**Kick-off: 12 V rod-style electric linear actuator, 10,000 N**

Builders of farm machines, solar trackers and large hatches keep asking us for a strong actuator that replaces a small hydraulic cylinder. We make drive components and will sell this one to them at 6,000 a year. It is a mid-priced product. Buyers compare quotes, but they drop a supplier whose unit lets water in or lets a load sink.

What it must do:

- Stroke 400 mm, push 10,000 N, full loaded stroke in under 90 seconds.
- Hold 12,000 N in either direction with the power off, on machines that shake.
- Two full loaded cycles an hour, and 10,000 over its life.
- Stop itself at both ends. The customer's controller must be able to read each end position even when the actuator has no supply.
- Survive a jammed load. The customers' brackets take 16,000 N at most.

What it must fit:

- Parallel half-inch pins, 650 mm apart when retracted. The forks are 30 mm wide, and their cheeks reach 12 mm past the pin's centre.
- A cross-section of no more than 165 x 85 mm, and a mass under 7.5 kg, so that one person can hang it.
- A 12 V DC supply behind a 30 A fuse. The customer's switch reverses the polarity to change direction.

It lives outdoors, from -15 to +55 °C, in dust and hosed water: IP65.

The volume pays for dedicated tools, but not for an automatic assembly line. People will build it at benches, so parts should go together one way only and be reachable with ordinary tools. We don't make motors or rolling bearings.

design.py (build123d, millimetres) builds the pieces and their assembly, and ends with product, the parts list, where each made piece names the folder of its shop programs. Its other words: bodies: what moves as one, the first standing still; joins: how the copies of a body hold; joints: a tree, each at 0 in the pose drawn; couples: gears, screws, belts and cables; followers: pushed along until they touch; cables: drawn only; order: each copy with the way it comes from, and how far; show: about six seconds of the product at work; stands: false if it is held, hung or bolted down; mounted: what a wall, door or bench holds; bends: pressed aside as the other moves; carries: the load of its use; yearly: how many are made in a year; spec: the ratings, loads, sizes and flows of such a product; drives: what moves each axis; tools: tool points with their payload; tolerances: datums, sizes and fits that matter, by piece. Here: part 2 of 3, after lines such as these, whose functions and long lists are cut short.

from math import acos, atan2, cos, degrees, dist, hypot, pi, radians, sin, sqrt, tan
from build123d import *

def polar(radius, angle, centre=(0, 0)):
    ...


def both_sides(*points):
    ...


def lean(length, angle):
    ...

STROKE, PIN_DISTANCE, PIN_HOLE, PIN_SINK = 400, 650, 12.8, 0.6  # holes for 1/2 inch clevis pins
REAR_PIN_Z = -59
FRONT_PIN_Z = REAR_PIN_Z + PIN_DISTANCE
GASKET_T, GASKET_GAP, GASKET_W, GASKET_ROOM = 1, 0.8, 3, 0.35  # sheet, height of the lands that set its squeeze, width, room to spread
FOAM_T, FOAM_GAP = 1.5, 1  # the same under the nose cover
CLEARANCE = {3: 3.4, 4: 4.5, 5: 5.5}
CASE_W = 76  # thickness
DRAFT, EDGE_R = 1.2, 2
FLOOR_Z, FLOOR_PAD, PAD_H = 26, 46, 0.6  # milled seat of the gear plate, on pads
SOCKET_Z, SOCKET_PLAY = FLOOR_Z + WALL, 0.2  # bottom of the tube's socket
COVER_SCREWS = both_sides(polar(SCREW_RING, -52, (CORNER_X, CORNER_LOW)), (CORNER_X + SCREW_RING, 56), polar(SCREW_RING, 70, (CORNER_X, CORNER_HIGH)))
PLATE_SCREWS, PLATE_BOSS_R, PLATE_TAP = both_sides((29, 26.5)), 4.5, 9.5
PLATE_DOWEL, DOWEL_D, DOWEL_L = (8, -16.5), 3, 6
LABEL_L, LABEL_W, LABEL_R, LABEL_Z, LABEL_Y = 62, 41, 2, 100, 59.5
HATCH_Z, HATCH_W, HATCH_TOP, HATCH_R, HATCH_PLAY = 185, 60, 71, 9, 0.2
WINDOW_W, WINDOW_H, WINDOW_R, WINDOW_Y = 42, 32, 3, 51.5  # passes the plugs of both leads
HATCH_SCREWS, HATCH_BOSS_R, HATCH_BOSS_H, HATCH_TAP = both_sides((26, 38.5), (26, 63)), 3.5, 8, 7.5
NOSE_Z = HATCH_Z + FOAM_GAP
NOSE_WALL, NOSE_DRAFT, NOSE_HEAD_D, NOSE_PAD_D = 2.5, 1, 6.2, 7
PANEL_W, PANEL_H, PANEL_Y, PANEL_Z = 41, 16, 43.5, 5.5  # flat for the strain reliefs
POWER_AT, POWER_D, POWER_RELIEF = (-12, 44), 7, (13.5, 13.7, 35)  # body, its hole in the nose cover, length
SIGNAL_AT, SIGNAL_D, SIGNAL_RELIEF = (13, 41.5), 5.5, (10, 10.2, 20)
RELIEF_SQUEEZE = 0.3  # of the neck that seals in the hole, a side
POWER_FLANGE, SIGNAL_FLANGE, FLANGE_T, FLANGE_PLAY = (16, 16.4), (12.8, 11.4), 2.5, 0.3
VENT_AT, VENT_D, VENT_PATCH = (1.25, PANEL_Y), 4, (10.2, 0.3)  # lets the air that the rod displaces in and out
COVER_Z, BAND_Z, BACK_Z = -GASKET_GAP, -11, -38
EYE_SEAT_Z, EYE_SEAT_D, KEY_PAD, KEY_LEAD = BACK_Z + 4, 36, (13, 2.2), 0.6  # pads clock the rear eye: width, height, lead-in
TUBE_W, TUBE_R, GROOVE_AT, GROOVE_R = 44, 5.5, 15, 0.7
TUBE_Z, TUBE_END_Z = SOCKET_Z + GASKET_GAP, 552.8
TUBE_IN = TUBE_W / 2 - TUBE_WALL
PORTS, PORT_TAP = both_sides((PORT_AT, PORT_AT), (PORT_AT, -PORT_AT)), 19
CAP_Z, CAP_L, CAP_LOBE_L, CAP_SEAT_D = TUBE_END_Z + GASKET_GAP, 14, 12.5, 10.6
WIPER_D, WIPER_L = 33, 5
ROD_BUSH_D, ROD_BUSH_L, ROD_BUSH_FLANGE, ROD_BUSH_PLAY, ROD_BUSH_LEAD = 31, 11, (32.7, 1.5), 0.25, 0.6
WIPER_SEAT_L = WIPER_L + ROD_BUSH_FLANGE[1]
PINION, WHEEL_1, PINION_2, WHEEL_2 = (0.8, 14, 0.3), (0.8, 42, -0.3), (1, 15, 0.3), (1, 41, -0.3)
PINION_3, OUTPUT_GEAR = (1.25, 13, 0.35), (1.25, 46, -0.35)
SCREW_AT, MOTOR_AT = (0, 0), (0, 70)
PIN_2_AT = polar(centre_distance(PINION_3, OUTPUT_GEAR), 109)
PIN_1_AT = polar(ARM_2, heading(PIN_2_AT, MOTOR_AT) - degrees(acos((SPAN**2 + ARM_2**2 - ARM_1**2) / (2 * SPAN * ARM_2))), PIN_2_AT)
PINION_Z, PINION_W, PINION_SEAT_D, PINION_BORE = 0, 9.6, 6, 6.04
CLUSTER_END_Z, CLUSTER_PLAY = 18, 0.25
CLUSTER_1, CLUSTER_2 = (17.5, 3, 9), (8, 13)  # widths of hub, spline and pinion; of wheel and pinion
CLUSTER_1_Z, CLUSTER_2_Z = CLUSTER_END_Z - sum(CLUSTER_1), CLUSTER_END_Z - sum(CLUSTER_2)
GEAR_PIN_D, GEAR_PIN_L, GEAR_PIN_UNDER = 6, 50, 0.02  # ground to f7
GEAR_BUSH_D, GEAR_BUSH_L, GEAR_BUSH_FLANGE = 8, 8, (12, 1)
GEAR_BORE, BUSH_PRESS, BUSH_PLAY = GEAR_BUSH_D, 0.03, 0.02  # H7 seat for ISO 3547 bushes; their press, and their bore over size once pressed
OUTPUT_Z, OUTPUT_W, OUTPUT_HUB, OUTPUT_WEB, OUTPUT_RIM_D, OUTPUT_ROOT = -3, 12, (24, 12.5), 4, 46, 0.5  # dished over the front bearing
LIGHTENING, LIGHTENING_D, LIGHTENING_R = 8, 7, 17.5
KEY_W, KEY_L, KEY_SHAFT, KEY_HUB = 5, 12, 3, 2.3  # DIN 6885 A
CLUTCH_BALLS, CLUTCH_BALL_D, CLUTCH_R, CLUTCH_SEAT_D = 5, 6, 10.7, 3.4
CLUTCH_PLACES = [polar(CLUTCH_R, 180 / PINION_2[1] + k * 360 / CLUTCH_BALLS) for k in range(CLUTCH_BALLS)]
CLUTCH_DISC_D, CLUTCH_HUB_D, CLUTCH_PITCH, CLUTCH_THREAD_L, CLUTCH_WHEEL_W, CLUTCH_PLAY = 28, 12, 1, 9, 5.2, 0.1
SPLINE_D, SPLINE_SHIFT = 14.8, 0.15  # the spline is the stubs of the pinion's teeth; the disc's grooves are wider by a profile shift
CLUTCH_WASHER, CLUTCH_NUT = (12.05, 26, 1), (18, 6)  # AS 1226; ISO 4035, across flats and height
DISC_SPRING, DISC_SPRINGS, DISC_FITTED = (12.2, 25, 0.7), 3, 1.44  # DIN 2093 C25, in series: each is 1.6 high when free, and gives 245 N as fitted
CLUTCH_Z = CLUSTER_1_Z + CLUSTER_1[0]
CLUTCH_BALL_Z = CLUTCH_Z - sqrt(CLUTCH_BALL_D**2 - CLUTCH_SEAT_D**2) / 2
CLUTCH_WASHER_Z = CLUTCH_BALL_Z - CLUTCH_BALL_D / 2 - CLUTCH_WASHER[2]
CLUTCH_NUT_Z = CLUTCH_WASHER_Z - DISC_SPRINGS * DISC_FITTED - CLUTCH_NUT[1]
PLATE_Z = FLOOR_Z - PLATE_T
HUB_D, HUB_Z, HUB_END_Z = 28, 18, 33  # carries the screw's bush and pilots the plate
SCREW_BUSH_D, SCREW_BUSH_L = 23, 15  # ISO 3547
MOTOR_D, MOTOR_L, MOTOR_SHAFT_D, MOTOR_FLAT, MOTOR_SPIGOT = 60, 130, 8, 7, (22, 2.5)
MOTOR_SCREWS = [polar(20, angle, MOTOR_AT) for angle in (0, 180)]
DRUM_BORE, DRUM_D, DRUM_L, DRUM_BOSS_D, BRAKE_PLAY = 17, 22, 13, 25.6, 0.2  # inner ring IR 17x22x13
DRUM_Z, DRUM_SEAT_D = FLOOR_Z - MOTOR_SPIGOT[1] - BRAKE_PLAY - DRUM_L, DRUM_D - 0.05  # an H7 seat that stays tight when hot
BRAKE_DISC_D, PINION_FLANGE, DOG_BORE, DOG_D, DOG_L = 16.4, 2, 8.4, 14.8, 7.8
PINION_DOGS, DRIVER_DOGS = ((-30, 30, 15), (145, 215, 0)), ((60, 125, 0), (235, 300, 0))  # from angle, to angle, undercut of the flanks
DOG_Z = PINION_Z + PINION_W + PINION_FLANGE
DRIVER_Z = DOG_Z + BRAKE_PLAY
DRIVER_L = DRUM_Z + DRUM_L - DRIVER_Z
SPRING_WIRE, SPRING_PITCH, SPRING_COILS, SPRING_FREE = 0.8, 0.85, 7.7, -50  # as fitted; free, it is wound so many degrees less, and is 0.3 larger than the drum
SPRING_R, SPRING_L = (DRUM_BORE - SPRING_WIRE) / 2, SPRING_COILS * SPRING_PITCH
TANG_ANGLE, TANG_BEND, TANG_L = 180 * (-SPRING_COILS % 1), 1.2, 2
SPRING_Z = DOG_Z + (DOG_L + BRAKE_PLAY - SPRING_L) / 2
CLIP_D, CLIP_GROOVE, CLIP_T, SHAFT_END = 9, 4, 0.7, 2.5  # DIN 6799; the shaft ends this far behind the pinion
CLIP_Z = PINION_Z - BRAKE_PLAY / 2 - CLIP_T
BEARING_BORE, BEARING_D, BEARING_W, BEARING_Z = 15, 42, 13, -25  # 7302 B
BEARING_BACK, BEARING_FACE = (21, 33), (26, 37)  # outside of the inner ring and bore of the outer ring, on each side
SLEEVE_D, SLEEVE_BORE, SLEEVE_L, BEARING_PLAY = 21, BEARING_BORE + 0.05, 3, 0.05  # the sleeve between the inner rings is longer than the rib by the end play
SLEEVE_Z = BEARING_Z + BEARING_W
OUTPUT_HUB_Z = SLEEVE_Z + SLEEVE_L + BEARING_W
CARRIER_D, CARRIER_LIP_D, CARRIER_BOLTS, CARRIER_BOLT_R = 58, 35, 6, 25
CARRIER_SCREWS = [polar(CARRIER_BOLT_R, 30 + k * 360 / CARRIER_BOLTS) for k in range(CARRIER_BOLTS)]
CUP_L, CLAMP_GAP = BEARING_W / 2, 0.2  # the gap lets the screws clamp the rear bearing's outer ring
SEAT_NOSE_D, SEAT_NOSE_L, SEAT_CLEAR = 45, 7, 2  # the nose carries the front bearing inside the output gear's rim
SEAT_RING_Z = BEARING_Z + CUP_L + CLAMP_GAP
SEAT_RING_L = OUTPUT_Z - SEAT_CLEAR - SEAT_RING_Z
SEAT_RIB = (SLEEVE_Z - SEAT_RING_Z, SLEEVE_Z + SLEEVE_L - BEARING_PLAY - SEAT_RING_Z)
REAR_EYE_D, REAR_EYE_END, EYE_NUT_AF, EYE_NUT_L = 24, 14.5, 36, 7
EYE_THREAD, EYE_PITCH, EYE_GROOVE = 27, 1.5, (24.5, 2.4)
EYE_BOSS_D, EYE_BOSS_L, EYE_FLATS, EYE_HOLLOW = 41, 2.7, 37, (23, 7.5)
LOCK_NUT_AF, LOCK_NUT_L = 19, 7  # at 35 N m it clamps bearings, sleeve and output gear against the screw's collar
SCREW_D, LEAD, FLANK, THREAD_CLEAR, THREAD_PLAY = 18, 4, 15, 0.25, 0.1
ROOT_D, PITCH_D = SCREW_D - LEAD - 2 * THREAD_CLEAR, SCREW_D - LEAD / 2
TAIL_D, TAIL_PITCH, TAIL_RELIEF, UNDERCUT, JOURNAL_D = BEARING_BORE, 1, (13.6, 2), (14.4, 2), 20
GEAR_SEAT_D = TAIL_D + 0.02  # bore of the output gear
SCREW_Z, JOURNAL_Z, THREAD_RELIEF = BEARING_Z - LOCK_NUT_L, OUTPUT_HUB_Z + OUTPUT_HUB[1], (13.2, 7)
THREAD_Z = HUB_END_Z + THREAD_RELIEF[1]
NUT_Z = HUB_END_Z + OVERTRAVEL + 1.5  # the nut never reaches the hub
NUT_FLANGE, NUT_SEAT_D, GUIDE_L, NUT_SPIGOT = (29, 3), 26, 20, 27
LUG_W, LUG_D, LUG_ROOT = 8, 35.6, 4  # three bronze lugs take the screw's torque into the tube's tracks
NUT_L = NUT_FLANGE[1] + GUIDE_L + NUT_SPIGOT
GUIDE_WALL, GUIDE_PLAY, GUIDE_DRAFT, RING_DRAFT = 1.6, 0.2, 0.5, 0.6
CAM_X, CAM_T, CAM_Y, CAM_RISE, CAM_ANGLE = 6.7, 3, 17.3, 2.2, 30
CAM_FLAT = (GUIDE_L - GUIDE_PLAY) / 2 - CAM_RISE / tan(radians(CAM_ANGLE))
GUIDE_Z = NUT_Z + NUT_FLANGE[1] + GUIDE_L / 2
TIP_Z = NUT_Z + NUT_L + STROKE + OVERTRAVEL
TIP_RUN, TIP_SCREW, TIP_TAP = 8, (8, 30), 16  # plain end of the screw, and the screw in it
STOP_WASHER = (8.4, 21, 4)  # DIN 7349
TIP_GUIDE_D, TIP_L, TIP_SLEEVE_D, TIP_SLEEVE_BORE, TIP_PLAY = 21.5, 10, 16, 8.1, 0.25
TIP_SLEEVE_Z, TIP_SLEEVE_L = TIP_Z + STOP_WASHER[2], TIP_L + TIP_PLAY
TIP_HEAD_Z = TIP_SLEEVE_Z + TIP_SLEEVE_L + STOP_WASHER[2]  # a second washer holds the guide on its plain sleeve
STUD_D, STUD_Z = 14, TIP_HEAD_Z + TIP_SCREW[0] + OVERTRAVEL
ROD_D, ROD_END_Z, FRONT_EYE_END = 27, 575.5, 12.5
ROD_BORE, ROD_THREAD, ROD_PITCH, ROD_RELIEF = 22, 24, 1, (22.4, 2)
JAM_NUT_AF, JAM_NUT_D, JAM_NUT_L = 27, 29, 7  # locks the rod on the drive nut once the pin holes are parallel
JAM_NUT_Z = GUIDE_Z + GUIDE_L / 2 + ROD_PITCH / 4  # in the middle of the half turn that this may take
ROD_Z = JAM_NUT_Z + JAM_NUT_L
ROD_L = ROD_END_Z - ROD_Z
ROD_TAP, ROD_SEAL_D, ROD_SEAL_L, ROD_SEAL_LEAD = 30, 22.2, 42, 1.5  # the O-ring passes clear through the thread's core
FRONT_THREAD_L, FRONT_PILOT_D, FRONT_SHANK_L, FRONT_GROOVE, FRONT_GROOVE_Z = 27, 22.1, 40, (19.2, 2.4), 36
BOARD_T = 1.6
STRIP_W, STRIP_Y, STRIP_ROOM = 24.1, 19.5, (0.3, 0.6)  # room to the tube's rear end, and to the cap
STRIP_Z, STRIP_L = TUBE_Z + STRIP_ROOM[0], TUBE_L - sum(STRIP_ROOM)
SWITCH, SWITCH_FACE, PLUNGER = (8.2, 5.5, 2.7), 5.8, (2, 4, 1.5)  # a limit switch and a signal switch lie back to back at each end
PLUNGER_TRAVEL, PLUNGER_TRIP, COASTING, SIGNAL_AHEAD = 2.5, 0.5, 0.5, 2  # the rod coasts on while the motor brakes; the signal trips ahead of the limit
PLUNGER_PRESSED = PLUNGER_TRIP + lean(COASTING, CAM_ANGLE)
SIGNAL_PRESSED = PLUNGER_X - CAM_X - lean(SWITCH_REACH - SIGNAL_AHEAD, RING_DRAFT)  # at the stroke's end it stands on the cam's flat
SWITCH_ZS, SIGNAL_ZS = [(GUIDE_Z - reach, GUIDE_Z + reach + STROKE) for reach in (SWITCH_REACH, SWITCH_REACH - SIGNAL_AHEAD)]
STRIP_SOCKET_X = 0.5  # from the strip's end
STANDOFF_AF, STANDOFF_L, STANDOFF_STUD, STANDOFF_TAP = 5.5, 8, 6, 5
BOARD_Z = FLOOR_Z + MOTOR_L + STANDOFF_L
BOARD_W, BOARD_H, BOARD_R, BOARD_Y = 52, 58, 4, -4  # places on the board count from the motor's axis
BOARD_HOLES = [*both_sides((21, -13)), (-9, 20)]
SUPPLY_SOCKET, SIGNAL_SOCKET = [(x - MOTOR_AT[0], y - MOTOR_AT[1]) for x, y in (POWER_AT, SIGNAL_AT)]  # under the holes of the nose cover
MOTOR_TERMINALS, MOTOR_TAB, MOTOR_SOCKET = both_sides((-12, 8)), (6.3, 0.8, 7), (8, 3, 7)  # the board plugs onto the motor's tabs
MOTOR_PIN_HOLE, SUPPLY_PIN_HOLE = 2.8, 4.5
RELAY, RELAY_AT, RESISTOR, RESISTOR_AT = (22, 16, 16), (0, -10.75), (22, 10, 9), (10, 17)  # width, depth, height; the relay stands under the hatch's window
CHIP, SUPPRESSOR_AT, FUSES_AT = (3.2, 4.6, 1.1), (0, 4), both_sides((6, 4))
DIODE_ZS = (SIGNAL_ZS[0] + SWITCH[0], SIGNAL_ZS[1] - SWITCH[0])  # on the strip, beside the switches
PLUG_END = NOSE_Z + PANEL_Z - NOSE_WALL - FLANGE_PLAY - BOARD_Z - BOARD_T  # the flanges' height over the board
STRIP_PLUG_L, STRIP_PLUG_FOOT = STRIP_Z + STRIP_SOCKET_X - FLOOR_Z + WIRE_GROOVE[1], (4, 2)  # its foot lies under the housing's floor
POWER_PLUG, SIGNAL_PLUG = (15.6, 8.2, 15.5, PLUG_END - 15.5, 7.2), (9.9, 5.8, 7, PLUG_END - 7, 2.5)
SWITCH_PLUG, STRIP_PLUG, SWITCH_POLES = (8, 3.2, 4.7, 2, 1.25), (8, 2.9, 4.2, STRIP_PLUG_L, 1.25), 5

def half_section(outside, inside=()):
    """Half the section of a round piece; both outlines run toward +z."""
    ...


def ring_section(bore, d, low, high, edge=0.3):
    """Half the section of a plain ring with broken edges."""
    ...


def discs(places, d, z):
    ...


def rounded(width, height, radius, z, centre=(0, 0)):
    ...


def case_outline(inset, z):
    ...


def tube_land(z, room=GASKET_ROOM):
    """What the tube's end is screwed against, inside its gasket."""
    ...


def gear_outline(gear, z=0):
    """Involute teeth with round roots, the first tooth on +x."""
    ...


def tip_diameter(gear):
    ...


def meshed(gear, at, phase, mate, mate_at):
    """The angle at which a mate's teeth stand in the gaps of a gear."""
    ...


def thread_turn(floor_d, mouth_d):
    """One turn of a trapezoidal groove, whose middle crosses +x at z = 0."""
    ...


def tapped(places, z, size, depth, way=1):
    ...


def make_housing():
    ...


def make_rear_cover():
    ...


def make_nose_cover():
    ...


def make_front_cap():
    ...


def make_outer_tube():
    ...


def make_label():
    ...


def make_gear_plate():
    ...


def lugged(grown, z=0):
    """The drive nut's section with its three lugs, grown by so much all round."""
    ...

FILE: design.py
def make_guide_ring():
    """A liner that is only squeezed between the nut's lugs and the tube's tracks. Two like cams work the switches, so it fits either way round."""
    half, skin = (GUIDE_L - GUIDE_PLAY) / 2, GUIDE_PLAY / 2 + GUIDE_WALL
    with BuildPart() as ring:
        with BuildSketch():
            add(lugged(skin))
            with Locations(*both_sides((CAM_X + CAM_T / 2, 0))):
                Rectangle(CAM_T, CAM_Y, align=(Align.CENTER, Align.MIN))
        extrude(amount=half, taper=RING_DRAFT)
        fillet([e for e in ring.edges() if e.bounding_box().size.Z > 1 and hypot(e.center().X, e.center().Y) > LUG_D / 2], 0.5)
        with BuildSketch(Plane.XZ.offset(-NUT_SEAT_D / 2 - skin)):
            Polygon(*both_sides((CAM_X + CAM_RISE, half))[::-1], *both_sides((CAM_X - CAM_RISE, 2 * CAM_FLAT - half)), align=None)
        extrude(amount=-CAM_Y, mode=Mode.SUBTRACT)
        revolve(half_section([(2 * TUBE_IN, half - 0.8), (2 * TUBE_IN, half), (2 * TUBE_IN - 1.6, half)]), Axis.Z, mode=Mode.SUBTRACT)  # lead-in of the lugs
        extrude(lugged(GUIDE_PLAY / 2), amount=half, taper=-RING_DRAFT, mode=Mode.SUBTRACT)
        mirror(about=Plane.XY)
    return ring.part


def make_tip_guide():
    """Steadies the screw's tip in the rod; it floats on its sleeve, carries no thrust and fits either way round."""
    half, bore = TIP_L / 2, TIP_SLEEVE_D + TIP_PLAY
    slim = 2 * lean(half, 1.2 * GUIDE_DRAFT)
    with BuildPart() as guide:
        revolve(half_section([(bore + slim, 0), (TIP_GUIDE_D - slim, 0, 0.6), (TIP_GUIDE_D, half), (TIP_GUIDE_D - slim, TIP_L, 0.6), (bore + slim, TIP_L)],
                             [(bore + slim, 0), (bore, half), (bore + slim, TIP_L)]), Axis.Z)
    return guide.part


def make_rod_bush():
    """Guides the rod in the front cap, with z = 0 under its flange."""
    (flange_d, flange_t), bore, slim = ROD_BUSH_FLANGE, ROD_D + ROD_BUSH_PLAY, 2 * lean(ROD_BUSH_L + ROD_BUSH_FLANGE[1], GUIDE_DRAFT)
    tight = ROD_BUSH_D + 0.08
    with BuildPart() as bush:
        outside = [(tight - slim - 0.8, -ROD_BUSH_L), (tight - slim, ROD_BUSH_LEAD - ROD_BUSH_L), (tight, 0), (flange_d - 0.1, 0), (flange_d, flange_t)]
        revolve(half_section(outside, [(bore + 0.8, -ROD_BUSH_L), (bore, ROD_BUSH_LEAD - ROD_BUSH_L), (bore + slim, flange_t)]), Axis.Z)
    return bush.part


# ---------------------------------------------------------------- gaskets

def notched(outside, inside, screws, d):
    """A gasket that runs outside its screws, with a notch at each."""
    with BuildPart() as gasket:
        with BuildSketch() as sheet:
            add(outside)
            add(inside, mode=Mode.SUBTRACT)
            with Locations(*screws):
                Circle(d / 2, mode=Mode.SUBTRACT)
            fillet([v for v in sheet.vertices() if any(abs(dist((v.X, v.Y), screw) - d / 2) < 0.01 for screw in screws)], 0.8)
        extrude(amount=GASKET_T)
    return gasket.part


def make_cover_gasket():
    return notched(case_outline(0, 0), case_outline(GASKET_W, 0), COVER_SCREWS, CLEARANCE[4] - 0.3)


def make_tube_gasket():
    return notched(rounded(TUBE_W, TUBE_W, TUBE_R, 0), tube_land(0, 0), PORTS, CLEARANCE[5] - 0.3)


def make_hatch_gasket():
    with BuildPart() as gasket:
        with BuildSketch():
            RectangleRounded(WINDOW_W + 2 * GASKET_W, WINDOW_H + 2 * GASKET_W, WINDOW_R + GASKET_W)
            RectangleRounded(WINDOW_W, WINDOW_H, WINDOW_R, mode=Mode.SUBTRACT)
        extrude(amount=FOAM_T)
    return gasket.part


# ---------------------------------------------------------------- gears

def dog(angles, bore, z):
    start, end, undercut = angles
    half = (end - start) / 2
    apex = polar(DOG_D / 2 * sin(radians(undercut)) / sin(radians(half + undercut)), start + half)
    with BuildSketch(Plane.XY.offset(z)) as sketch:
        Polygon(apex, polar(DOG_D, start - undercut, apex), polar(DOG_D, end + undercut, apex), align=None)
        Circle(DOG_D / 2, mode=Mode.INTERSECT)
        Circle(bore / 2, mode=Mode.SUBTRACT)
        fillet([v for v in sketch.vertices() if hypot(v.X, v.Y) > DOG_D / 2 - 0.01 and abs(v.Y) > 0.01], 0.3)
    return sketch.sketch


def make_pinion():
    """Free on the motor's shaft, and driven through its dogs."""
    flange = PINION_W + PINION_FLANGE
    with BuildPart() as pinion:
        extrude(gear_outline(PINION), amount=PINION_W)
        extrude(discs([SCREW_AT], BRAKE_DISC_D, PINION_W), amount=PINION_FLANGE)
        for angles in PINION_DOGS:
            extrude(dog(angles, DOG_BORE, flange), amount=DOG_L)
        extrude(discs([SCREW_AT], PINION_BORE, 0), amount=flange, mode=Mode.SUBTRACT)
    return pinion.part


def flatted_bore(z, play=0.06):
    with BuildSketch(Plane.XY.offset(z)) as sketch:
        Circle((MOTOR_SHAFT_D + play) / 2)
        with Locations((MOTOR_FLAT - (MOTOR_SHAFT_D - play) / 2, 0)):
            Rectangle(MOTOR_SHAFT_D, MOTOR_SHAFT_D, align=(Align.MIN, Align.CENTER), mode=Mode.SUBTRACT)
    return sketch.sketch


def make_brake_driver():
    """Keyed on the flat of the motor's shaft, with z = 0 on the ends of its dogs."""
    with BuildPart() as driver:
        extrude(discs([SCREW_AT], BRAKE_DISC_D, DOG_L), amount=DRIVER_L - DOG_L)
        for angles in DRIVER_DOGS:
            extrude(dog(angles, MOTOR_SHAFT_D / 2, 0), amount=DOG_L)
        extrude(flatted_bore(0), amount=DRIVER_L, mode=Mode.SUBTRACT)
    return driver.part


def make_brake_spring():
    """Its close-wound coils as a plain ring, and a tang turned in at each end; z = 0 on the first tang."""
    wire, bend = SPRING_WIRE, SPRING_R - TANG_BEND
    with BuildPart() as spring:
        revolve(ring_section(2 * SPRING_R - wire, 2 * SPRING_R + wire, -wire / 2 - 0.02, SPRING_L + wire / 2 + 0.02, 0), Axis.Z)
        for side, z in ((1, 0), (-1, SPRING_L)):
            with Locations(Rot(0, 0, side * TANG_ANGLE)), Locations((bend - TANG_L, -side * TANG_BEND, z)):
                Cylinder(wire / 2, TANG_L + TANG_BEND - wire / 4, rotation=(0, 90, 0), align=(Align.CENTER, Align.CENTER, Align.MIN))
    return spring.part


def first_cluster_outline():
    """Threaded hub, spline and pinion."""
    hub, spline, length, tip = CLUSTER_1[0], sum(CLUSTER_1[:2]), sum(CLUSTER_1), tip_diameter(PINION_2)
    return [(0, 0), (CLUTCH_HUB_D, 0, 0.5), (CLUTCH_HUB_D, hub), (SPLINE_D, hub, 0.3), (SPLINE_D, spline), (tip, spline), (tip, length), (0, length)]


def make_first_cluster():
    with BuildPart() as gear:
        revolve(half_section(first_cluster_outline()), Axis.Z)
        with BuildSketch(Plane.XY.offset(CLUSTER_1[0])):
            Circle(tip_diameter(PINION_2))
            add(gear_outline(PINION_2), mode=Mode.SUBTRACT)
        extrude(amount=sum(CLUSTER_1[1:]), mode=Mode.SUBTRACT)
        extrude(discs([SCREW_AT], GEAR_BORE, 0), amount=sum(CLUSTER_1), mode=Mode.SUBTRACT)
    return gear.part


def clutch_disc_holes():
    module, teeth, shift = PINION_2
    with BuildSketch() as spline:
        add(gear_outline((module, teeth, shift + SPLINE_SHIFT)))
        Circle((SPLINE_D + CLUTCH_PLAY) / 2, mode=Mode.INTERSECT)
    return [spline.sketch, *[discs([place], CLUTCH_SEAT_D, 0) for place in CLUTCH_PLACES]]


def make_clutch_disc():
    with BuildPart() as disc:
        extrude(discs([SCREW_AT], CLUTCH_DISC_D, 0), amount=CLUSTER_1[1])
        for hole in clutch_disc_holes():
            extrude(hole, amount=CLUSTER_1[1], mode=Mode.SUBTRACT)
    return disc.part


def clutch_wheel_holes():
    return [discs([SCREW_AT], CLUTCH_HUB_D + CLUTCH_PLAY, 0), *[discs([place], CLUTCH_BALL_D + CLUTCH_PLAY, 0) for place in CLUTCH_PLACES]]


def make_clutch_wheel():
    with BuildPart() as wheel:
        extrude(gear_outline(WHEEL_1), amount=CLUTCH_WHEEL_W)
        for hole in clutch_wheel_holes():
            extrude(hole, amount=CLUTCH_WHEEL_W, mode=Mode.SUBTRACT)
    return wheel.part


def make_second_cluster():
    wheel, pinion = CLUSTER_2
    with BuildPart() as gear:
        extrude(gear_outline(PINION_3), amount=pinion)
        extrude(gear_outline(WHEEL_2, pinion), amount=wheel)
        extrude(discs([SCREW_AT], GEAR_BORE, 0), amount=pinion + wheel, mode=Mode.SUBTRACT)
    return gear.part


def keyed_bore(z, stock=0):
    with BuildSketch(Plane.XY.offset(z)) as sketch:
        Circle(GEAR_SEAT_D / 2 - stock)
        Rectangle(GEAR_SEAT_D / 2 + KEY_HUB, KEY_W + 0.05, align=(Align.MIN, Align.CENTER))
        fillet(sketch.vertices().group_by(Axis.X)[-1], 0.25)
    return sketch.sketch


LIGHTENING_HOLES = [polar(LIGHTENING_R, (k + 0.5) * 360 / LIGHTENING) for k in range(LIGHTENING)]


def output_levels():
    """The rim's rear face and both faces of the web, from the hub's rear face."""
    rim = OUTPUT_Z - OUTPUT_HUB_Z
    return rim, rim + OUTPUT_W - OUTPUT_WEB, rim + OUTPUT_W


def make_output_gear():
    rim, web, front = output_levels()
    with BuildPart() as gear:
        extrude(gear_outline(OUTPUT_GEAR, rim), amount=OUTPUT_W)
        extrude(discs([SCREW_AT], OUTPUT_RIM_D, rim), amount=web - rim, mode=Mode.SUBTRACT)
        extrude(discs([SCREW_AT], OUTPUT_HUB[0], 0), amount=OUTPUT_HUB[1])
        chamfer([e for e in gear.edges().filter_by_position(Axis.Z, web - 0.01, front + 0.01).filter_by(GeomType.CIRCLE) if e.is_closed], OUTPUT_ROOT)
        extrude(discs(LIGHTENING_HOLES, LIGHTENING_D, web), amount=OUTPUT_WEB, mode=Mode.SUBTRACT)
        extrude(keyed_bore(0), amount=OUTPUT_HUB[1], mode=Mode.SUBTRACT)
    return gear.part


# ---------------------------------------------------------------- turned pieces; outlines are (diameter, z, chamfer)

def rear_eye_outlines():
    """z = 0 on the pin."""
    # thread, seal groove and bearing cup
    nut, seat, bearing, end = (z - REAR_PIN_Z for z in (BACK_Z - EYE_NUT_L, EYE_SEAT_Z, BEARING_Z, BEARING_Z + CUP_L))
    groove = nut + EYE_NUT_L
    outside = [(0, -REAR_EYE_END), (REAR_EYE_D, -REAR_EYE_END, 0.8), (REAR_EYE_D, nut), (EYE_THREAD - 2, nut), (EYE_THREAD, nut + 1), (EYE_THREAD, groove),
               (EYE_GROOVE[0], groove), (EYE_GROOVE[0], groove + EYE_GROOVE[1]), (EYE_THREAD, groove + EYE_GROOVE[1]), (EYE_THREAD, seat),
               (EYE_BOSS_D, seat, 0.4), (EYE_BOSS_D, seat + EYE_BOSS_L), (CARRIER_D, seat + EYE_BOSS_L, 0.5), (CARRIER_D, end, 0.3), (BEARING_D + 1, end)]
    inside = [(0, bearing - EYE_HOLLOW[1]), (EYE_HOLLOW[0], bearing - EYE_HOLLOW[1]), (EYE_HOLLOW[0], bearing - 1), (CARRIER_LIP_D, bearing - 1), (CARRIER_LIP_D, bearing),
              (BEARING_D, bearing), (BEARING_D, end - 0.5), (BEARING_D + 1, end)]
    return outside, inside


def pin_hole(d):
    """The cross hole of an eye, countersunk at both mouths."""
    reach, sunk = d / 2, PIN_SINK
    with BuildPart() as hole:
        revolve(half_section([(0, -reach), (PIN_HOLE + 2 * sunk, -reach), (PIN_HOLE, sunk - reach), (PIN_HOLE, reach - sunk), (PIN_HOLE + 2 * sunk, reach), (0, reach)]), Axis.Z)
    return hole.part.rotate(Axis.Y, 90)


def make_rear_eye():
    seat = EYE_SEAT_Z - REAR_PIN_Z
    with BuildPart() as eye:
        revolve(half_section(*rear_eye_outlines()), Axis.Z)
        add(pin_hole(REAR_EYE_D), mode=Mode.SUBTRACT)
        with Locations(*[(side * (EYE_FLATS + EYE_BOSS_D) / 2, 0, seat) for side in (1, -1)]):
            Box(EYE_BOSS_D, EYE_BOSS_D, EYE_BOSS_L, align=(Align.CENTER, Align.CENTER, Align.MIN), mode=Mode.SUBTRACT)
        extrude(discs(CARRIER_SCREWS, CLEARANCE[4], seat + EYE_BOSS_L), amount=BEARING_W, mode=Mode.SUBTRACT)
    return eye.part


def nut_outlines(flats, length, thread):
    corners, face = flats / cos(radians(30)) + 0.4, flats - 1
    drop = lean((corners - face) / 2, 30)
    return [(thread, 0), (face, 0), (corners, drop), (corners, length), (thread, length)], [(thread, 0), (thread, length)]


def hexagon_nut(outlines, flats):
    with BuildPart() as nut:
        revolve(half_section(*outlines), Axis.Z)
        with BuildSketch():
            RegularPolygon(flats / 2, 6, major_radius=False)
        extrude(amount=outlines[0][-1][1], mode=Mode.INTERSECT)
    return nut.part


def make_eye_nut():
    return hexagon_nut(nut_outlines(EYE_NUT_AF, EYE_NUT_L, EYE_THREAD), EYE_NUT_AF)


def seat_ring_outlines():
    (rear, front), end = SEAT_RIB, SEAT_RING_L + SEAT_NOSE_L
    return ([(BEARING_D + 1, 0), (CARRIER_D, 0, 0.3), (CARRIER_D, SEAT_RING_L, 0.5), (SEAT_NOSE_D, SEAT_RING_L), (SEAT_NOSE_D, end, 0.2), (BEARING_D + 1, end)],
            [(BEARING_D + 1, 0), (BEARING_D, 0.5), (BEARING_D, rear), (CARRIER_LIP_D, rear), (CARRIER_LIP_D, front), (BEARING_D, front), (BEARING_D, end - 0.5), (BEARING_D + 1, end)])


def make_seat_ring():
    with BuildPart() as ring:
        revolve(half_section(*seat_ring_outlines()), Axis.Z)
        extrude(discs(CARRIER_SCREWS, 4, 0), amount=SEAT_RING_L, mode=Mode.SUBTRACT)
    return ring.part


def sleeve_outlines():
    length, bore = SLEEVE_L, SLEEVE_BORE
    return ([(bore + 0.6, 0), (SLEEVE_D, 0, 0.3), (SLEEVE_D, length, 0.3), (bore + 0.6, length)],
            [(bore + 0.6, 0), (bore, 0.3), (bore, length - 0.3), (bore + 0.6, length)])


def make_bearing_sleeve():
    with BuildPart() as sleeve:
        revolve(half_section(*sleeve_outlines()), Axis.Z)
    return sleeve.part


def make_lock_nut():
    return hexagon_nut(nut_outlines(LOCK_NUT_AF, LOCK_NUT_L, TAIL_D), LOCK_NUT_AF)


def jam_nut_outlines():
    return [(ROD_THREAD, 0), (JAM_NUT_D, 0, 0.3), (JAM_NUT_D, JAM_NUT_L, 0.3), (ROD_THREAD, JAM_NUT_L)], [(ROD_THREAD, 0), (ROD_THREAD, JAM_NUT_L)]


def make_jam_nut():
    return hexagon_nut(jam_nut_outlines(), JAM_NUT_AF)


def lead_screw_outline():
    """Lock nut's thread, seat of bearings and gear, collar and journal, drive thread and tip; z = 0 on the tail."""
    seat, journal, relief, thread, tip = (z - SCREW_Z for z in (BEARING_Z + TAIL_RELIEF[1], JOURNAL_Z, HUB_END_Z, THREAD_Z, TIP_Z))
    bevel, collar = (SCREW_D - THREAD_RELIEF[0]) / 2, JOURNAL_D - 0.04
    return [(0, 0), (TAIL_D, 0, 0.6), (TAIL_D, LOCK_NUT_L), (TAIL_RELIEF[0], LOCK_NUT_L), (TAIL_RELIEF[0], seat), (TAIL_D, seat),
            (TAIL_D, journal - UNDERCUT[1] - 1), (UNDERCUT[0], journal - UNDERCUT[1]), (UNDERCUT[0], journal), (collar, journal, 0.3), (collar, relief, 0.3),
            (THREAD_RELIEF[0], relief), (THREAD_RELIEF[0], thread), (SCREW_D, thread + bevel), (SCREW_D, tip - TIP_RUN - bevel), (THREAD_RELIEF[0], tip - TIP_RUN),
            (THREAD_RELIEF[0], tip, 0.3), (0, tip)]


KEY_Z = OUTPUT_HUB_Z + OUTPUT_HUB[1] / 2


def make_lead_screw():
    outline = lead_screw_outline()
    with BuildPart() as screw:
        with BuildSketch(Plane.XZ) as section:
            add(Plane.XZ.to_local_coords(half_section(outline)))
            for d, z, radius in ((TAIL_RELIEF[0], JOURNAL_Z, 0.6), (UNDERCUT[0], JOURNAL_Z, 0.3), (THREAD_RELIEF[0], HUB_END_Z, 1.5)):
                fillet([v for v in section.vertices() if abs(v.X - d / 2) < 0.01 and v.Y < z - SCREW_Z + 0.01], radius)
        revolve(axis=Axis.Z)
        with BuildSketch(Plane.YZ.offset(TAIL_D / 2 - KEY_SHAFT)), Locations((0, KEY_Z - SCREW_Z)):
            SlotOverall(KEY_L, KEY_W, rotation=90)
        extrude(amount=KEY_W, mode=Mode.SUBTRACT)
        add(tapped([SCREW_AT], outline[-1][1], TIP_SCREW[0], TIP_TAP, -1), mode=Mode.SUBTRACT)
        turn = thread_turn(ROOT_D, SCREW_D + 0.4)
        add([turn.moved(Location((0, 0, THREAD_Z - SCREW_Z + k * LEAD))) for k in range(-1, int((TIP_Z - TIP_RUN - THREAD_Z) / LEAD) + 1)], mode=Mode.SUBTRACT)
    return screw.part


def tip_sleeve_outlines():
    length, bore = TIP_SLEEVE_L, TIP_SLEEVE_BORE
    return ([(bore + 1, 0), (TIP_SLEEVE_D, 0, 0.5), (TIP_SLEEVE_D, length, 0.5), (bore + 1, length)],
            [(bore + 1, 0), (bore, 0.5), (bore, length - 0.5), (bore + 1, length)])


def make_tip_sleeve():
    with BuildPart() as sleeve:
        revolve(half_section(*tip_sleeve_outlines()), Axis.Z)
    return sleeve.part


def drive_nut_outlines():
    (flange_d, flange), shoulder, bore = NUT_FLANGE, NUT_FLANGE[1] + GUIDE_L, SCREW_D - LEAD
    return ([(bore + 2, 0), (flange_d, 0, 0.4), (flange_d, flange), (LUG_D, flange), (LUG_D, shoulder, 0.4), (ROD_RELIEF[0], shoulder),
             (ROD_RELIEF[0], shoulder + ROD_RELIEF[1]), (ROD_THREAD, shoulder + ROD_RELIEF[1]), (ROD_THREAD, NUT_L, 0.7), (bore + 2, NUT_L)],
            [(bore + 2, 0), (bore, 1), (bore, NUT_L - 1), (bore + 2, NUT_L)])


NUT_PHASE = (THREAD_Z + LEAD / 2 - NUT_Z) % LEAD  # where the nut's groove crosses +x


def make_drive_nut():
    with BuildPart() as nut:
        revolve(half_section(*drive_nut_outlines()), Axis.Z)
        with BuildSketch(Plane.XY.offset(NUT_FLANGE[1])):
            Circle(LUG_D)
            add(lugged(0), mode=Mode.SUBTRACT)
        extrude(amount=GUIDE_L, mode=Mode.SUBTRACT)
        turn = thread_turn(SCREW_D + 2 * THREAD_CLEAR, SCREW_D - LEAD - 0.4)
        add([turn.moved(Location((0, 0, NUT_PHASE + k * LEAD))) for k in range(-2, int(NUT_L / LEAD) + 1)], mode=Mode.SUBTRACT)
    return nut.part


def rod_outlines():
    core, run_out = ROD_THREAD - ROD_PITCH, ROD_TAP + 2 * ROD_PITCH
    mouth = [(ROD_THREAD, 0), (ROD_THREAD, ROD_TAP), (core, ROD_TAP), (core, run_out), (ROD_SEAL_D, run_out + ROD_SEAL_LEAD), (ROD_SEAL_D, ROD_SEAL_L), (ROD_BORE, ROD_SEAL_L + 1)]
    return [(ROD_THREAD, 0), (ROD_D, 0, 0.2), (ROD_D, ROD_L, 0.2), (ROD_THREAD, ROD_L)], mouth + [(d, ROD_L - z) for d, z in mouth[::-1]]


def make_rod():
    with BuildPart() as rod:
        revolve(half_section(*rod_outlines()), Axis.Z)
    return rod.part


def front_eye_outline():
    """z = 0 on the pin."""
    # the shank in the rod and its stop stud
    face = ROD_END_Z - FRONT_PIN_Z
    end, groove, half = face - FRONT_SHANK_L, face - FRONT_GROOVE_Z, FRONT_GROOVE[1] / 2
    stud = STUD_Z - FRONT_PIN_Z
    return [(0, stud), (STUD_D, stud, 0.5), (STUD_D, end), (FRONT_PILOT_D, end, 0.6), (FRONT_PILOT_D, groove - half), (FRONT_GROOVE[0], groove - half), (FRONT_GROOVE[0], groove + half),
            (FRONT_PILOT_D, groove + half), (FRONT_PILOT_D, face - FRONT_THREAD_L), (ROD_THREAD, face - FRONT_THREAD_L + 1), (ROD_THREAD, face - ROD_RELIEF[1]),
            (ROD_RELIEF[0], face - ROD_RELIEF[1]), (ROD_RELIEF[0], face), (ROD_D, face, 0.2), (ROD_D, FRONT_EYE_END, 1.5), (0, FRONT_EYE_END)]


def make_front_eye():
    with BuildPart() as eye:
        revolve(half_section(front_eye_outline()), Axis.Z)
        add(pin_hole(ROD_D), mode=Mode.SUBTRACT)
    return eye.part


# ---------------------------------------------------------------- circuit boards

def make_switch_strip():
    with BuildPart() as strip:
        with BuildSketch():
            RectangleRounded(STRIP_L, STRIP_W, 1, align=(Align.MIN, Align.CENTER))
        extrude(amount=BOARD_T)
    return strip.part


def make_relay_board():
    with BuildPart() as board:
        with BuildSketch():
            with Locations((0, BOARD_Y)):
                RectangleRounded(BOARD_W, BOARD_H, BOARD_R)
            with Locations(*BOARD_HOLES):
                Circle(1.6, mode=Mode.SUBTRACT)
            with Locations(SUPPLY_SOCKET), GridLocations(POWER_PLUG[4], 0, 2, 1):
                Circle(SUPPLY_PIN_HOLE / 2, mode=Mode.SUBTRACT)
            with Locations(*MOTOR_TERMINALS):
                Circle(MOTOR_PIN_HOLE / 2, mode=Mode.SUBTRACT)
        extrude(amount=BOARD_T)
    return board.part


# ---------------------------------------------------------------- bought parts

def socket_screw(d, length, head, key, key_depth):
    """A screw under the given head outline, with a hexagon socket."""
    with BuildPart() as screw:
        revolve(half_section([(0, -length), (d, -length, min(0.12 * d, 0.6)), (d, 0), *head]), Axis.Z)
        with BuildSketch(Plane.XY.offset(head[-1][1])):
            RegularPolygon(key / 2, 6, major_radius=False)
        extrude(amount=-key_depth, mode=Mode.SUBTRACT)
    return screw.part


def cap_screw(d, length):  # ISO 4762
    head, key = {3: (5.5, 2.5), 4: (7, 3), 8: (13, 6)}[d]
    return socket_screw(d, length, [(head, 0), (head, d, d / 10), (0, d)], key, 0.55 * d)


def button_screw(d, length):  # ISO 7380
    head, high, key = {3: (5.7, 1.65, 2), 4: (7.6, 2.2, 2.5), 5: (9.5, 2.75, 3)}[d]
    with BuildPart() as screw:
        add(socket_screw(d, length, [(head, 0), (head, high), (0, high)], key, 0.6 * high))
        with BuildSketch(Plane.XZ):
            with BuildLine():
                ThreePointArc((head / 2, 0.15 * high), (0.37 * head, 0.68 * high), (0.2 * head, high))
                Polyline((0.2 * head, high), (head / 2, high), (head / 2, 0.15 * high))
            make_face()
        revolve(axis=Axis.Z, mode=Mode.SUBTRACT)
    return screw.part


def round_part(outside, inside=()):
    with BuildPart() as part:
        revolve(half_section(outside, inside), Axis.Z)
    return part.part


def plain_ring(bore, d, length, edge=0.3):
    with BuildPart() as ring:
        revolve(ring_section(bore, d, 0, length, edge), Axis.Z)
    return ring.part


def dowel(d, length):
    return round_part([(0, 0), (d, 0, d / 10), (d, length, d / 10), (0, length)])


def o_ring(bore, cord):
    with BuildPart() as ring:
        Torus((bore + cord) / 2, cord / 2)
    return ring.part


def bearing_inner_ring():
    """z = 0 on the bearing's back, where this ring is thin."""
    back, face, w = BEARING_BACK[0], BEARING_FACE[0], BEARING_W
    bore = [(back, 0), (BEARING_BORE, 0, 0.6), (BEARING_BORE, w, 0.6), (face, w)]
    return round_part([(back, 0), (back, w / 3), (face, 2 * w / 3), (face, w)], bore)


def bearing_outer_ring():
    """With its two rubber seals, which close the gap to the inner ring."""
    w = BEARING_W
    back, face = ([(outer, 0), (outer, 0.6), (inner + 0.1, 0.6), (inner + 0.1, 1.8), (outer, 1.8), (outer, w / 3)] for inner, outer in (BEARING_BACK, BEARING_FACE))
    return round_part([back[0], (BEARING_D, 0, 0.6), (BEARING_D, w, 0.6), (BEARING_FACE[1], w)], back + [(d, w - z) for d, z in face[::-1]])

def make_disc_spring():
    """As fitted, with its bore's edge on z = 0."""
    bore, d, thickness = DISC_SPRING
    return round_part([(bore, 0), (d, DISC_FITTED - thickness), (d, DISC_FITTED), (bore, thickness)])


def make_pinion_clip():
    with BuildPart() as clip:
        with BuildSketch():
            Circle(CLIP_D / 2)
            Circle(CLIP_GROOVE / 2, mode=Mode.SUBTRACT)
            Rectangle(CLIP_D, 0.84 * CLIP_GROOVE, align=(Align.MIN, Align.CENTER), mode=Mode.SUBTRACT)
        extrude(amount=CLIP_T)
    return clip.part


def make_standoff():
    with BuildPart() as standoff:
        with BuildSketch():
            RegularPolygon(STANDOFF_AF / 2, 6, major_radius=False)
        extrude(amount=STANDOFF_L)
        revolve(half_section([(0, -STANDOFF_STUD), (3, -STANDOFF_STUD, 0.4), (3, 0), (0, 0)]), Axis.Z)
        extrude(discs([SCREW_AT], 3, STANDOFF_L), amount=-STANDOFF_TAP, mode=Mode.SUBTRACT)
    return standoff.part


def make_gear_bush():
    """As bought; its bore closes by the press."""
    (flange_d, flange), d, bore = GEAR_BUSH_FLANGE, GEAR_BUSH_D + BUSH_PRESS, GEAR_PIN_D + BUSH_PLAY + BUSH_PRESS
    return round_part([(bore, -flange), (flange_d, -flange), (flange_d, 0), (d, 0), (d, GEAR_BUSH_L - flange, 0.3), (bore, GEAR_BUSH_L - flange)])


def make_key():
    with BuildPart() as key:
        with BuildSketch(Plane.YZ):
            SlotOverall(KEY_L, KEY_W, rotation=90)
        extrude(amount=KEY_W)
        chamfer(key.faces().filter_by(Axis.X).edges(), 0.3)
    return key.part


def make_wiper():
    return round_part([(ROD_D + 2, 0), (WIPER_D + 0.1, 0, 0.4), (WIPER_D + 0.1, WIPER_L), (ROD_D + 3, WIPER_L), (ROD_D + 0.8, WIPER_L + 1), (ROD_D - 1, WIPER_L + 1)],
                      [(ROD_D + 2, 0), (ROD_D + 2, 2), (ROD_D - 1, WIPER_L), (ROD_D - 1, WIPER_L + 1)])


def strain_relief(sizes, cable_d):
    """Moulded on its lead and plug: a neck that seals in the wall, then the body with its flexing ribs."""
    body, hole, length = sizes
    neck, inner = hole + 2 * RELIEF_SQUEEZE, -NOSE_WALL - FLANGE_PLAY
    outside = [(cable_d, inner), (neck, inner), (neck, -2 * RELIEF_SQUEEZE), (body, 0), (body, 0.55 * length),
               (body - 1.2, 0.55 * length), (body - 1.2, 0.6 * length), (body - 0.4, 0.6 * length)]
    for share in (0.78, 0.88):
        outside += [(body - 0.6, share * length), (body - 2.4, share * length), (body - 2.4, (share + 0.04) * length), (body - 0.6, (share + 0.04) * length)]
    return round_part(outside + [(body - 0.8, length, 0.5), (cable_d, length)])


MOTOR_SHIELD, MOTOR_CAN, MOTOR_MAGNET, ARMATURE_D, ARMATURE_Z, ARMATURE_L = 12, 2.5, 7.5, 39, 24, 72


def make_motor_stator():
    """Can, end shields and magnets, with z = 0 on the mounting face."""
    (spigot_d, spigot), can, bore = MOTOR_SPIGOT, MOTOR_D - 2 * MOTOR_CAN, MOTOR_SHAFT_D + 0.04
    far, magnets = MOTOR_L - MOTOR_SHIELD, (ARMATURE_Z - 3, ARMATURE_Z + ARMATURE_L + 3)
    with BuildPart() as stator:
        revolve(half_section([(bore, -spigot), (spigot_d, -spigot, 0.4), (spigot_d, 0), (MOTOR_D, 0, 0.8), (MOTOR_D, MOTOR_L, 0.8), (0, MOTOR_L)],
                             [(bore, -spigot), (bore, MOTOR_SHIELD), (can, MOTOR_SHIELD), (can, magnets[0]), (can - 2 * MOTOR_MAGNET, magnets[0]), (can - 2 * MOTOR_MAGNET, magnets[1]),
                              (can, magnets[1]), (can, far), (bore, far), (bore, MOTOR_L - 3), (0, MOTOR_L - 3)]), Axis.Z)
        extrude(discs([(x - MOTOR_AT[0], y - MOTOR_AT[1]) for x, y in MOTOR_SCREWS], 5, 0), amount=10.5, mode=Mode.SUBTRACT)
        extrude(discs(BOARD_HOLES, 3, MOTOR_L), amount=-10, mode=Mode.SUBTRACT)
        with Locations(*[(*place, MOTOR_L) for place in MOTOR_TERMINALS]):
            Box(*MOTOR_TAB, align=(Align.CENTER, Align.CENTER, Align.MIN))
    return stator.part


def make_motor_rotor():
    """Shaft with the clip's groove, the pinion's seat and the driver's flat; windings, armature and commutator."""
    low, groove, seat, flat = (z - FLOOR_Z for z in (PINION_Z - SHAFT_END, CLIP_Z, DOG_Z, DRIVER_Z + DRIVER_L))
    shaft, start, end, far = MOTOR_SHAFT_D, ARMATURE_Z, ARMATURE_Z + ARMATURE_L, MOTOR_L - MOTOR_SHIELD - 0.1
    with BuildPart() as rotor:
        revolve(half_section([(0, low), (PINION_SEAT_D, low, 0.4), (PINION_SEAT_D, groove), (CLIP_GROOVE, groove), (CLIP_GROOVE, groove + CLIP_T + 0.04), (PINION_SEAT_D, groove + CLIP_T + 0.04),
                              (PINION_SEAT_D, seat), (shaft, seat, 0.3), (shaft, MOTOR_SHIELD + 0.1), (12, MOTOR_SHIELD + 0.1), (12, start - 9), (34, start - 9, 3), (34, start),
                              (ARMATURE_D, start), (ARMATURE_D, end), (34, end), (34, end + 9, 3), (20, end + 9), (20, far), (shaft, far), (shaft, MOTOR_L - 4), (0, MOTOR_L - 4)]), Axis.Z)
        with Locations((MOTOR_FLAT - shaft / 2, 0, seat)):
            Box(shaft, shaft, flat - seat, align=(Align.MIN, Align.CENTER, Align.MIN), mode=Mode.SUBTRACT)
    return rotor.part


def make_motor_socket():
    with BuildPart() as socket:
        Box(*MOTOR_SOCKET, align=(Align.CENTER, Align.CENTER, Align.MAX))
        with Locations((0, 0, -0.5)):
            Box(MOTOR_TAB[0] - 0.04, MOTOR_TAB[1] - 0.04, MOTOR_SOCKET[2], align=(Align.CENTER, Align.CENTER, Align.MAX), mode=Mode.SUBTRACT)
    return socket.part


def board_part(sizes):
    """A part of the circuit as a plain block, with z = 0 on its board."""
    with BuildPart() as body:
        Box(*sizes, align=(Align.CENTER, Align.CENTER, Align.MIN))
    return body.part


def make_switch_body():
    """Lies on the strip, with z = 0 on the board and its plunger toward -y."""
    with BuildPart() as body:
        Box(*SWITCH, align=(Align.CENTER, Align.MIN, Align.MIN))
        with Locations((0, 0, SWITCH[2] / 2)):
            Box(PLUNGER[0] + 0.1, PLUNGER[1] + 0.1, PLUNGER[2] + 0.1, align=(Align.CENTER, Align.MIN, Align.CENTER), mode=Mode.SUBTRACT)
    return body.part


def make_switch_plunger():
    with BuildPart() as plunger:
        with BuildSketch(Plane.XY.offset((SWITCH[2] - PLUNGER[2]) / 2)) as outline:
            Rectangle(*PLUNGER[:2], align=(Align.CENTER, Align.MIN))
            fillet(outline.vertices().group_by(Axis.Y)[0], PLUNGER[0] / 2 - 0.01)
        extrude(amount=PLUNGER[2])
    return plunger.part


def keyed_outline(width, depth, z):
    with BuildSketch(Plane.XY.offset(z)) as sketch:
        Rectangle(width, depth)
        chamfer(sketch.vertices().group_by(Axis.X)[-1], depth / 4)
    return sketch.sketch


def connector_socket(sizes):
    width, depth, high, _, _ = sizes
    with BuildPart() as socket:
        extrude(keyed_outline(width, depth, 0), amount=high)
        extrude(keyed_outline(width - depth / 4, 0.75 * depth, high / 2), amount=high / 2, mode=Mode.SUBTRACT)
    return socket.part


def connector_plug(sizes):
    width, depth, high, grip, _ = sizes
    with BuildPart() as plug:
        extrude(keyed_outline(width - depth / 4 + 0.04, 0.75 * depth + 0.04, high / 2), amount=high / 2)
        extrude(keyed_outline(width, depth, high), amount=grip)
    return plug.part


def lead_plug(sizes, flange):
    with BuildPart() as plug:
        add(connector_plug(sizes))
        extrude(rounded(*flange, WINDOW_R - 0.5, PLUG_END), amount=-FLANGE_T)
    return plug.part


def make_strip_plug():
    """Its lead leaves sideways, through the foot."""
    width, depth, high, grip, _ = STRIP_PLUG
    with BuildPart() as plug:
        add(connector_plug(STRIP_PLUG))
        with Locations((0, 0, high + grip)):
            Box(width, depth / 2 + STRIP_PLUG_FOOT[0], STRIP_PLUG_FOOT[1], align=(Align.CENTER, Align.MAX, Align.MAX))
    return plug.part



AXIS_HEIGHT = CASE_W / 2
LYING = Pos(-REAR_PIN_Z, 0, AXIS_HEIGHT) * Rot(0, 90, 0)


def at(place, z, turn=0):
    return LYING * Pos(*place, z) * Rot(0, 0, turn)


def reversed_at(place, z):
    return at(place, z) * Rot(180, 0, 0)


def point(place, z):
    return [round(v, 3) for v in at(place, z).position]


STRIP = LYING * Plane(origin=(0, STRIP_Y, STRIP_Z), x_dir=(0, 0, 1), z_dir=(0, -1, 0)).location
ON_STRIP = STRIP * Pos(0, 0, BOARD_T)
ON_BOARD = at(MOTOR_AT, BOARD_Z + BOARD_T)
STRIP_PLUG_Y = STRIP_Y - BOARD_T - STRIP_PLUG[1] / 2
STRIP_SOCKET = reversed_at((0, STRIP_PLUG_Y), STRIP_Z + STRIP_SOCKET_X + STRIP_PLUG[2])
SWITCHES, SIGNALS = [[ON_STRIP * Pos(z - STRIP_Z) * Rot(0, 0, turn) * Pos(0, -SWITCH_FACE) for z in zs] for zs, turn in ((SWITCH_ZS, 180), (SIGNAL_ZS, 0))]
PLUNGERS, SIGNAL_PLUNGERS = [[rear * Pos(0, pressed - PLUNGER_TRAVEL), front * Pos(0, -PLUNGER_TRAVEL)] for (rear, front), pressed in ((SWITCHES, PLUNGER_PRESSED), (SIGNALS, SIGNAL_PRESSED))]
CLUSTER_2_TURN = meshed(OUTPUT_GEAR, SCREW_AT, 0, PINION_3, PIN_2_AT)
CLUSTER_1_TURN = meshed(WHEEL_2, PIN_2_AT, CLUSTER_2_TURN, PINION_2, PIN_1_AT)
PINION_TURN = meshed(WHEEL_1, PIN_1_AT, CLUSTER_1_TURN, PINION, MOTOR_AT)
CLUTCH = at(PIN_1_AT, 0, CLUSTER_1_TURN)
DISC_PLACES = [Pos(0, 0, CLUTCH_NUT_Z + CLUTCH_NUT[1] + (k + k % 2) * DISC_FITTED) * Rot(180 * (k % 2), 0, 0) for k in range(DISC_SPRINGS)]
BEARINGS = [reversed_at(SCREW_AT, SLEEVE_Z), at(SCREW_AT, SLEEVE_Z + SLEEVE_L)]
SQUEEZE = (GASKET_T - GASKET_GAP) / 2

if __name__ == "__main__":
    tube_gasket, gear_pin, gear_bush = make_tube_gasket(), dowel(GEAR_PIN_D - GEAR_PIN_UNDER, GEAR_PIN_L), make_gear_bush()
    switch_body, switch_plunger = make_switch_body(), make_switch_plunger()
    inner_ring, outer_ring = bearing_inner_ring(), bearing_outer_ring()
    ball, disc_spring, motor_socket = Sphere(CLUTCH_BALL_D / 2), make_disc_spring(), make_motor_socket()
    stop_washer, chip = plain_ring(*STOP_WASHER), board_part(CHIP)
    cover_screw, tube_screw, plate_screw, carrier_screw = cap_screw(4, 20), button_screw(5, 25), button_screw(5, 12), button_screw(4, 25)
    hatch_screw, board_screw, standoff = button_screw(3, 10), cap_screw(3, 5), make_standoff()
    assembly = Compound(children=[
        LYING * make_housing(),  # Housing-1
        LYING * make_rear_cover(),  # Rear cover-1
        at(SCREW_AT, COVER_Z - SQUEEZE) * make_cover_gasket(),  # Cover gasket-1
        *[reversed_at(place, BAND_Z) * cover_screw for place in COVER_SCREWS],  # Cover screw
        at((-CASE_W / 2 + lean(LABEL_Z, DRAFT), LABEL_Y), LABEL_Z) * Rot(0, DRAFT - 90, 0) * make_label(),  # Label-1
        at(SCREW_AT, NOSE_Z) * make_nose_cover(),  # Nose cover-1
        at((0, WINDOW_Y), HATCH_Z - (FOAM_T - FOAM_GAP) / 2) * make_hatch_gasket(),  # Hatch gasket-1
        reversed_at(VENT_AT, NOSE_Z + PANEL_Z - NOSE_WALL) * round_part([(0, 0), (VENT_PATCH[0], 0), VENT_PATCH, (0, VENT_PATCH[1])]),  # Vent patch-1
        *[at(place, NOSE_Z + NOSE_WALL) * hatch_screw for place in HATCH_SCREWS],  # Hatch screw
        at(POWER_AT, NOSE_Z + PANEL_Z) * strain_relief(POWER_RELIEF, POWER_D),  # Power relief-1
        at(SIGNAL_AT, NOSE_Z + PANEL_Z) * strain_relief(SIGNAL_RELIEF, SIGNAL_D),  # Signal relief-1
        at(SCREW_AT, TUBE_Z) * make_outer_tube(),  # Outer tube-1
        *[at(SCREW_AT, z - SQUEEZE) * tube_gasket for z in (SOCKET_Z, TUBE_END_Z)],  # Tube gasket
        *[reversed_at(place, PLATE_Z) * tube_screw for place in PORTS],  # Tube screw
        at(SCREW_AT, CAP_Z) * make_front_cap(),  # Front cap-1
        *[at(place, CAP_Z + CAP_LOBE_L) * tube_screw for place in PORTS],  # Cap screw
        at(SCREW_AT, CAP_Z + CAP_L - WIPER_SEAT_L) * make_rod_bush(),  # Rod bush-1
        at(SCREW_AT, CAP_Z + CAP_L - WIPER_L) * make_wiper(),  # Wiper seal-1
        at(SCREW_AT, FLOOR_Z) * make_gear_plate(),  # Gear plate-1
        *[reversed_at(place, PLATE_Z) * plate_screw for place in PLATE_SCREWS + MOTOR_SCREWS],  # Plate screw
        at(PLATE_DOWEL, SOCKET_Z - DOWEL_L - 0.4) * dowel(DOWEL_D, DOWEL_L),  # Plate dowel-1
        at(SCREW_AT, HUB_Z) * plain_ring(JOURNAL_D + BUSH_PLAY + BUSH_PRESS, SCREW_BUSH_D + BUSH_PRESS, SCREW_BUSH_L),  # Screw bush-1
        *[at(place, FLOOR_Z - GEAR_PIN_L) * gear_pin for place in (PIN_1_AT, PIN_2_AT)],  # Gear pin
        at(MOTOR_AT, FLOOR_Z) * make_motor_stator(),  # Motor stator-1
        at(MOTOR_AT, FLOOR_Z, PINION_TURN) * make_motor_rotor(),  # Motor rotor-1
        at(MOTOR_AT, DRUM_Z) * plain_ring(DRUM_BORE, DRUM_D, DRUM_L),  # Brake drum-1
        at(MOTOR_AT, DRIVER_Z, PINION_TURN) * make_brake_driver(),  # Brake driver-1
        at(MOTOR_AT, SPRING_Z, PINION_TURN) * make_brake_spring(),  # Brake spring-1
        at(MOTOR_AT, PINION_Z, PINION_TURN) * make_pinion(),  # Pinion-1
        at(MOTOR_AT, CLIP_Z) * make_pinion_clip(),  # Pinion clip-1
        CLUTCH * Pos(0, 0, CLUSTER_1_Z) * make_first_cluster(),  # First cluster-1
        CLUTCH * Pos(0, 0, CLUTCH_Z) * make_clutch_disc(),  # Clutch disc-1
        CLUTCH * Pos(0, 0, CLUTCH_Z - CLUTCH_PLAY - CLUTCH_WHEEL_W) * make_clutch_wheel(),  # Clutch wheel-1
        *[CLUTCH * Pos(*place, CLUTCH_BALL_Z) * ball for place in CLUTCH_PLACES],  # Clutch ball
        CLUTCH * Pos(0, 0, CLUTCH_WASHER_Z) * plain_ring(*CLUTCH_WASHER, 0.1),  # Clutch washer-1
        *[CLUTCH * place * disc_spring for place in DISC_PLACES],  # Disc spring
        CLUTCH * Pos(0, 0, CLUTCH_NUT_Z) * hexagon_nut(nut_outlines(*CLUTCH_NUT, CLUTCH_HUB_D), CLUTCH_NUT[0]),  # Clutch nut-1
        at(PIN_2_AT, CLUSTER_2_Z, CLUSTER_2_TURN) * make_second_cluster(),  # Second cluster-1
        *[place * gear_bush for place in (at(PIN_1_AT, CLUSTER_1_Z), reversed_at(PIN_1_AT, CLUSTER_END_Z), at(PIN_2_AT, CLUSTER_2_Z), reversed_at(PIN_2_AT, CLUSTER_END_Z))],  # Gear bush
        at(SCREW_AT, OUTPUT_HUB_Z) * make_output_gear(),  # Output gear-1
        at((TAIL_D / 2 - KEY_SHAFT, 0), KEY_Z) * make_key(),  # Key-1
        at(SCREW_AT, SCREW_Z) * make_lead_screw(),  # Lead screw-1
        at(SCREW_AT, SLEEVE_Z) * make_bearing_sleeve(),  # Bearing sleeve-1
        *[place * inner_ring for place in BEARINGS],  # Bearing inner ring
        *[place * outer_ring for place in BEARINGS],  # Bearing outer ring
        at(SCREW_AT, SCREW_Z) * make_lock_nut(),  # Lock nut-1
        at(SCREW_AT, SEAT_RING_Z) * make_seat_ring(),  # Seat ring-1
        at(SCREW_AT, REAR_PIN_Z) * make_rear_eye(),  # Rear eye-1
        *[reversed_at(place, EYE_SEAT_Z + EYE_BOSS_L) * carrier_screw for place in CARRIER_SCREWS],  # Carrier screw
        at(SCREW_AT, BACK_Z + EYE_GROOVE[1] / 2) * o_ring(EYE_GROOVE[0], 1.5),  # Rear eye seal-1
        at(SCREW_AT, BACK_Z - EYE_NUT_L) * make_eye_nut(),  # Eye nut-1
        at(SCREW_AT, NUT_Z) * make_drive_nut(),  # Drive nut-1
        at(SCREW_AT, GUIDE_Z) * make_guide_ring(),  # Guide ring-1
        *[at(SCREW_AT, z) * stop_washer for z in (TIP_Z, TIP_SLEEVE_Z + TIP_SLEEVE_L)],  # Stop washer
        at(SCREW_AT, TIP_SLEEVE_Z) * make_tip_sleeve(),  # Tip sleeve-1
        at(SCREW_AT, TIP_SLEEVE_Z + TIP_PLAY / 2) * make_tip_guide(),  # Tip guide-1
        at(SCREW_AT, TIP_HEAD_Z) * cap_screw(*TIP_SCREW),  # Tip screw-1
        at(SCREW_AT, JAM_NUT_Z) * make_jam_nut(),  # Jam nut-1
        at(SCREW_AT, ROD_Z) * make_rod(),  # Rod-1
        at(SCREW_AT, FRONT_PIN_Z) * make_front_eye(),  # Front eye-1
        at(SCREW_AT, ROD_END_Z - FRONT_GROOVE_Z) * o_ring(19, 1.8),  # Front eye seal-1
        STRIP * make_switch_strip(),  # Switch strip-1
        *[place * switch_body for place in SWITCHES],  # Limit switch
        *[place * switch_plunger for place in PLUNGERS],  # Switch plunger
        *[place * switch_body for place in SIGNALS],  # Signal switch
        *[place * switch_plunger for place in SIGNAL_PLUNGERS],  # Signal plunger
        *[ON_STRIP * Pos(z - STRIP_Z) * chip for z in DIODE_ZS],  # Coil diode
        STRIP_SOCKET * connector_socket(STRIP_PLUG),  # Strip socket-1
        STRIP_SOCKET * make_strip_plug(),  # Strip plug-1
        at(MOTOR_AT, BOARD_Z) * make_relay_board(),  # Relay board-1
        *[ON_BOARD * Pos(*place, -BOARD_T - STANDOFF_L) * standoff for place in BOARD_HOLES],  # Standoff
        *[ON_BOARD * Pos(*place) * board_screw for place in BOARD_HOLES],  # Board screw
        *[ON_BOARD * Pos(*place, -BOARD_T) * motor_socket for place in MOTOR_TERMINALS],  # Motor socket
        ON_BOARD * Pos(*RELAY_AT) * board_part(RELAY),  # Motor relay-1
        ON_BOARD * Pos(*RESISTOR_AT) * board_part(RESISTOR),  # Brake resistor-1
        ON_BOARD * Pos(*SUPPRESSOR_AT) * chip,  # Coil suppressor-1
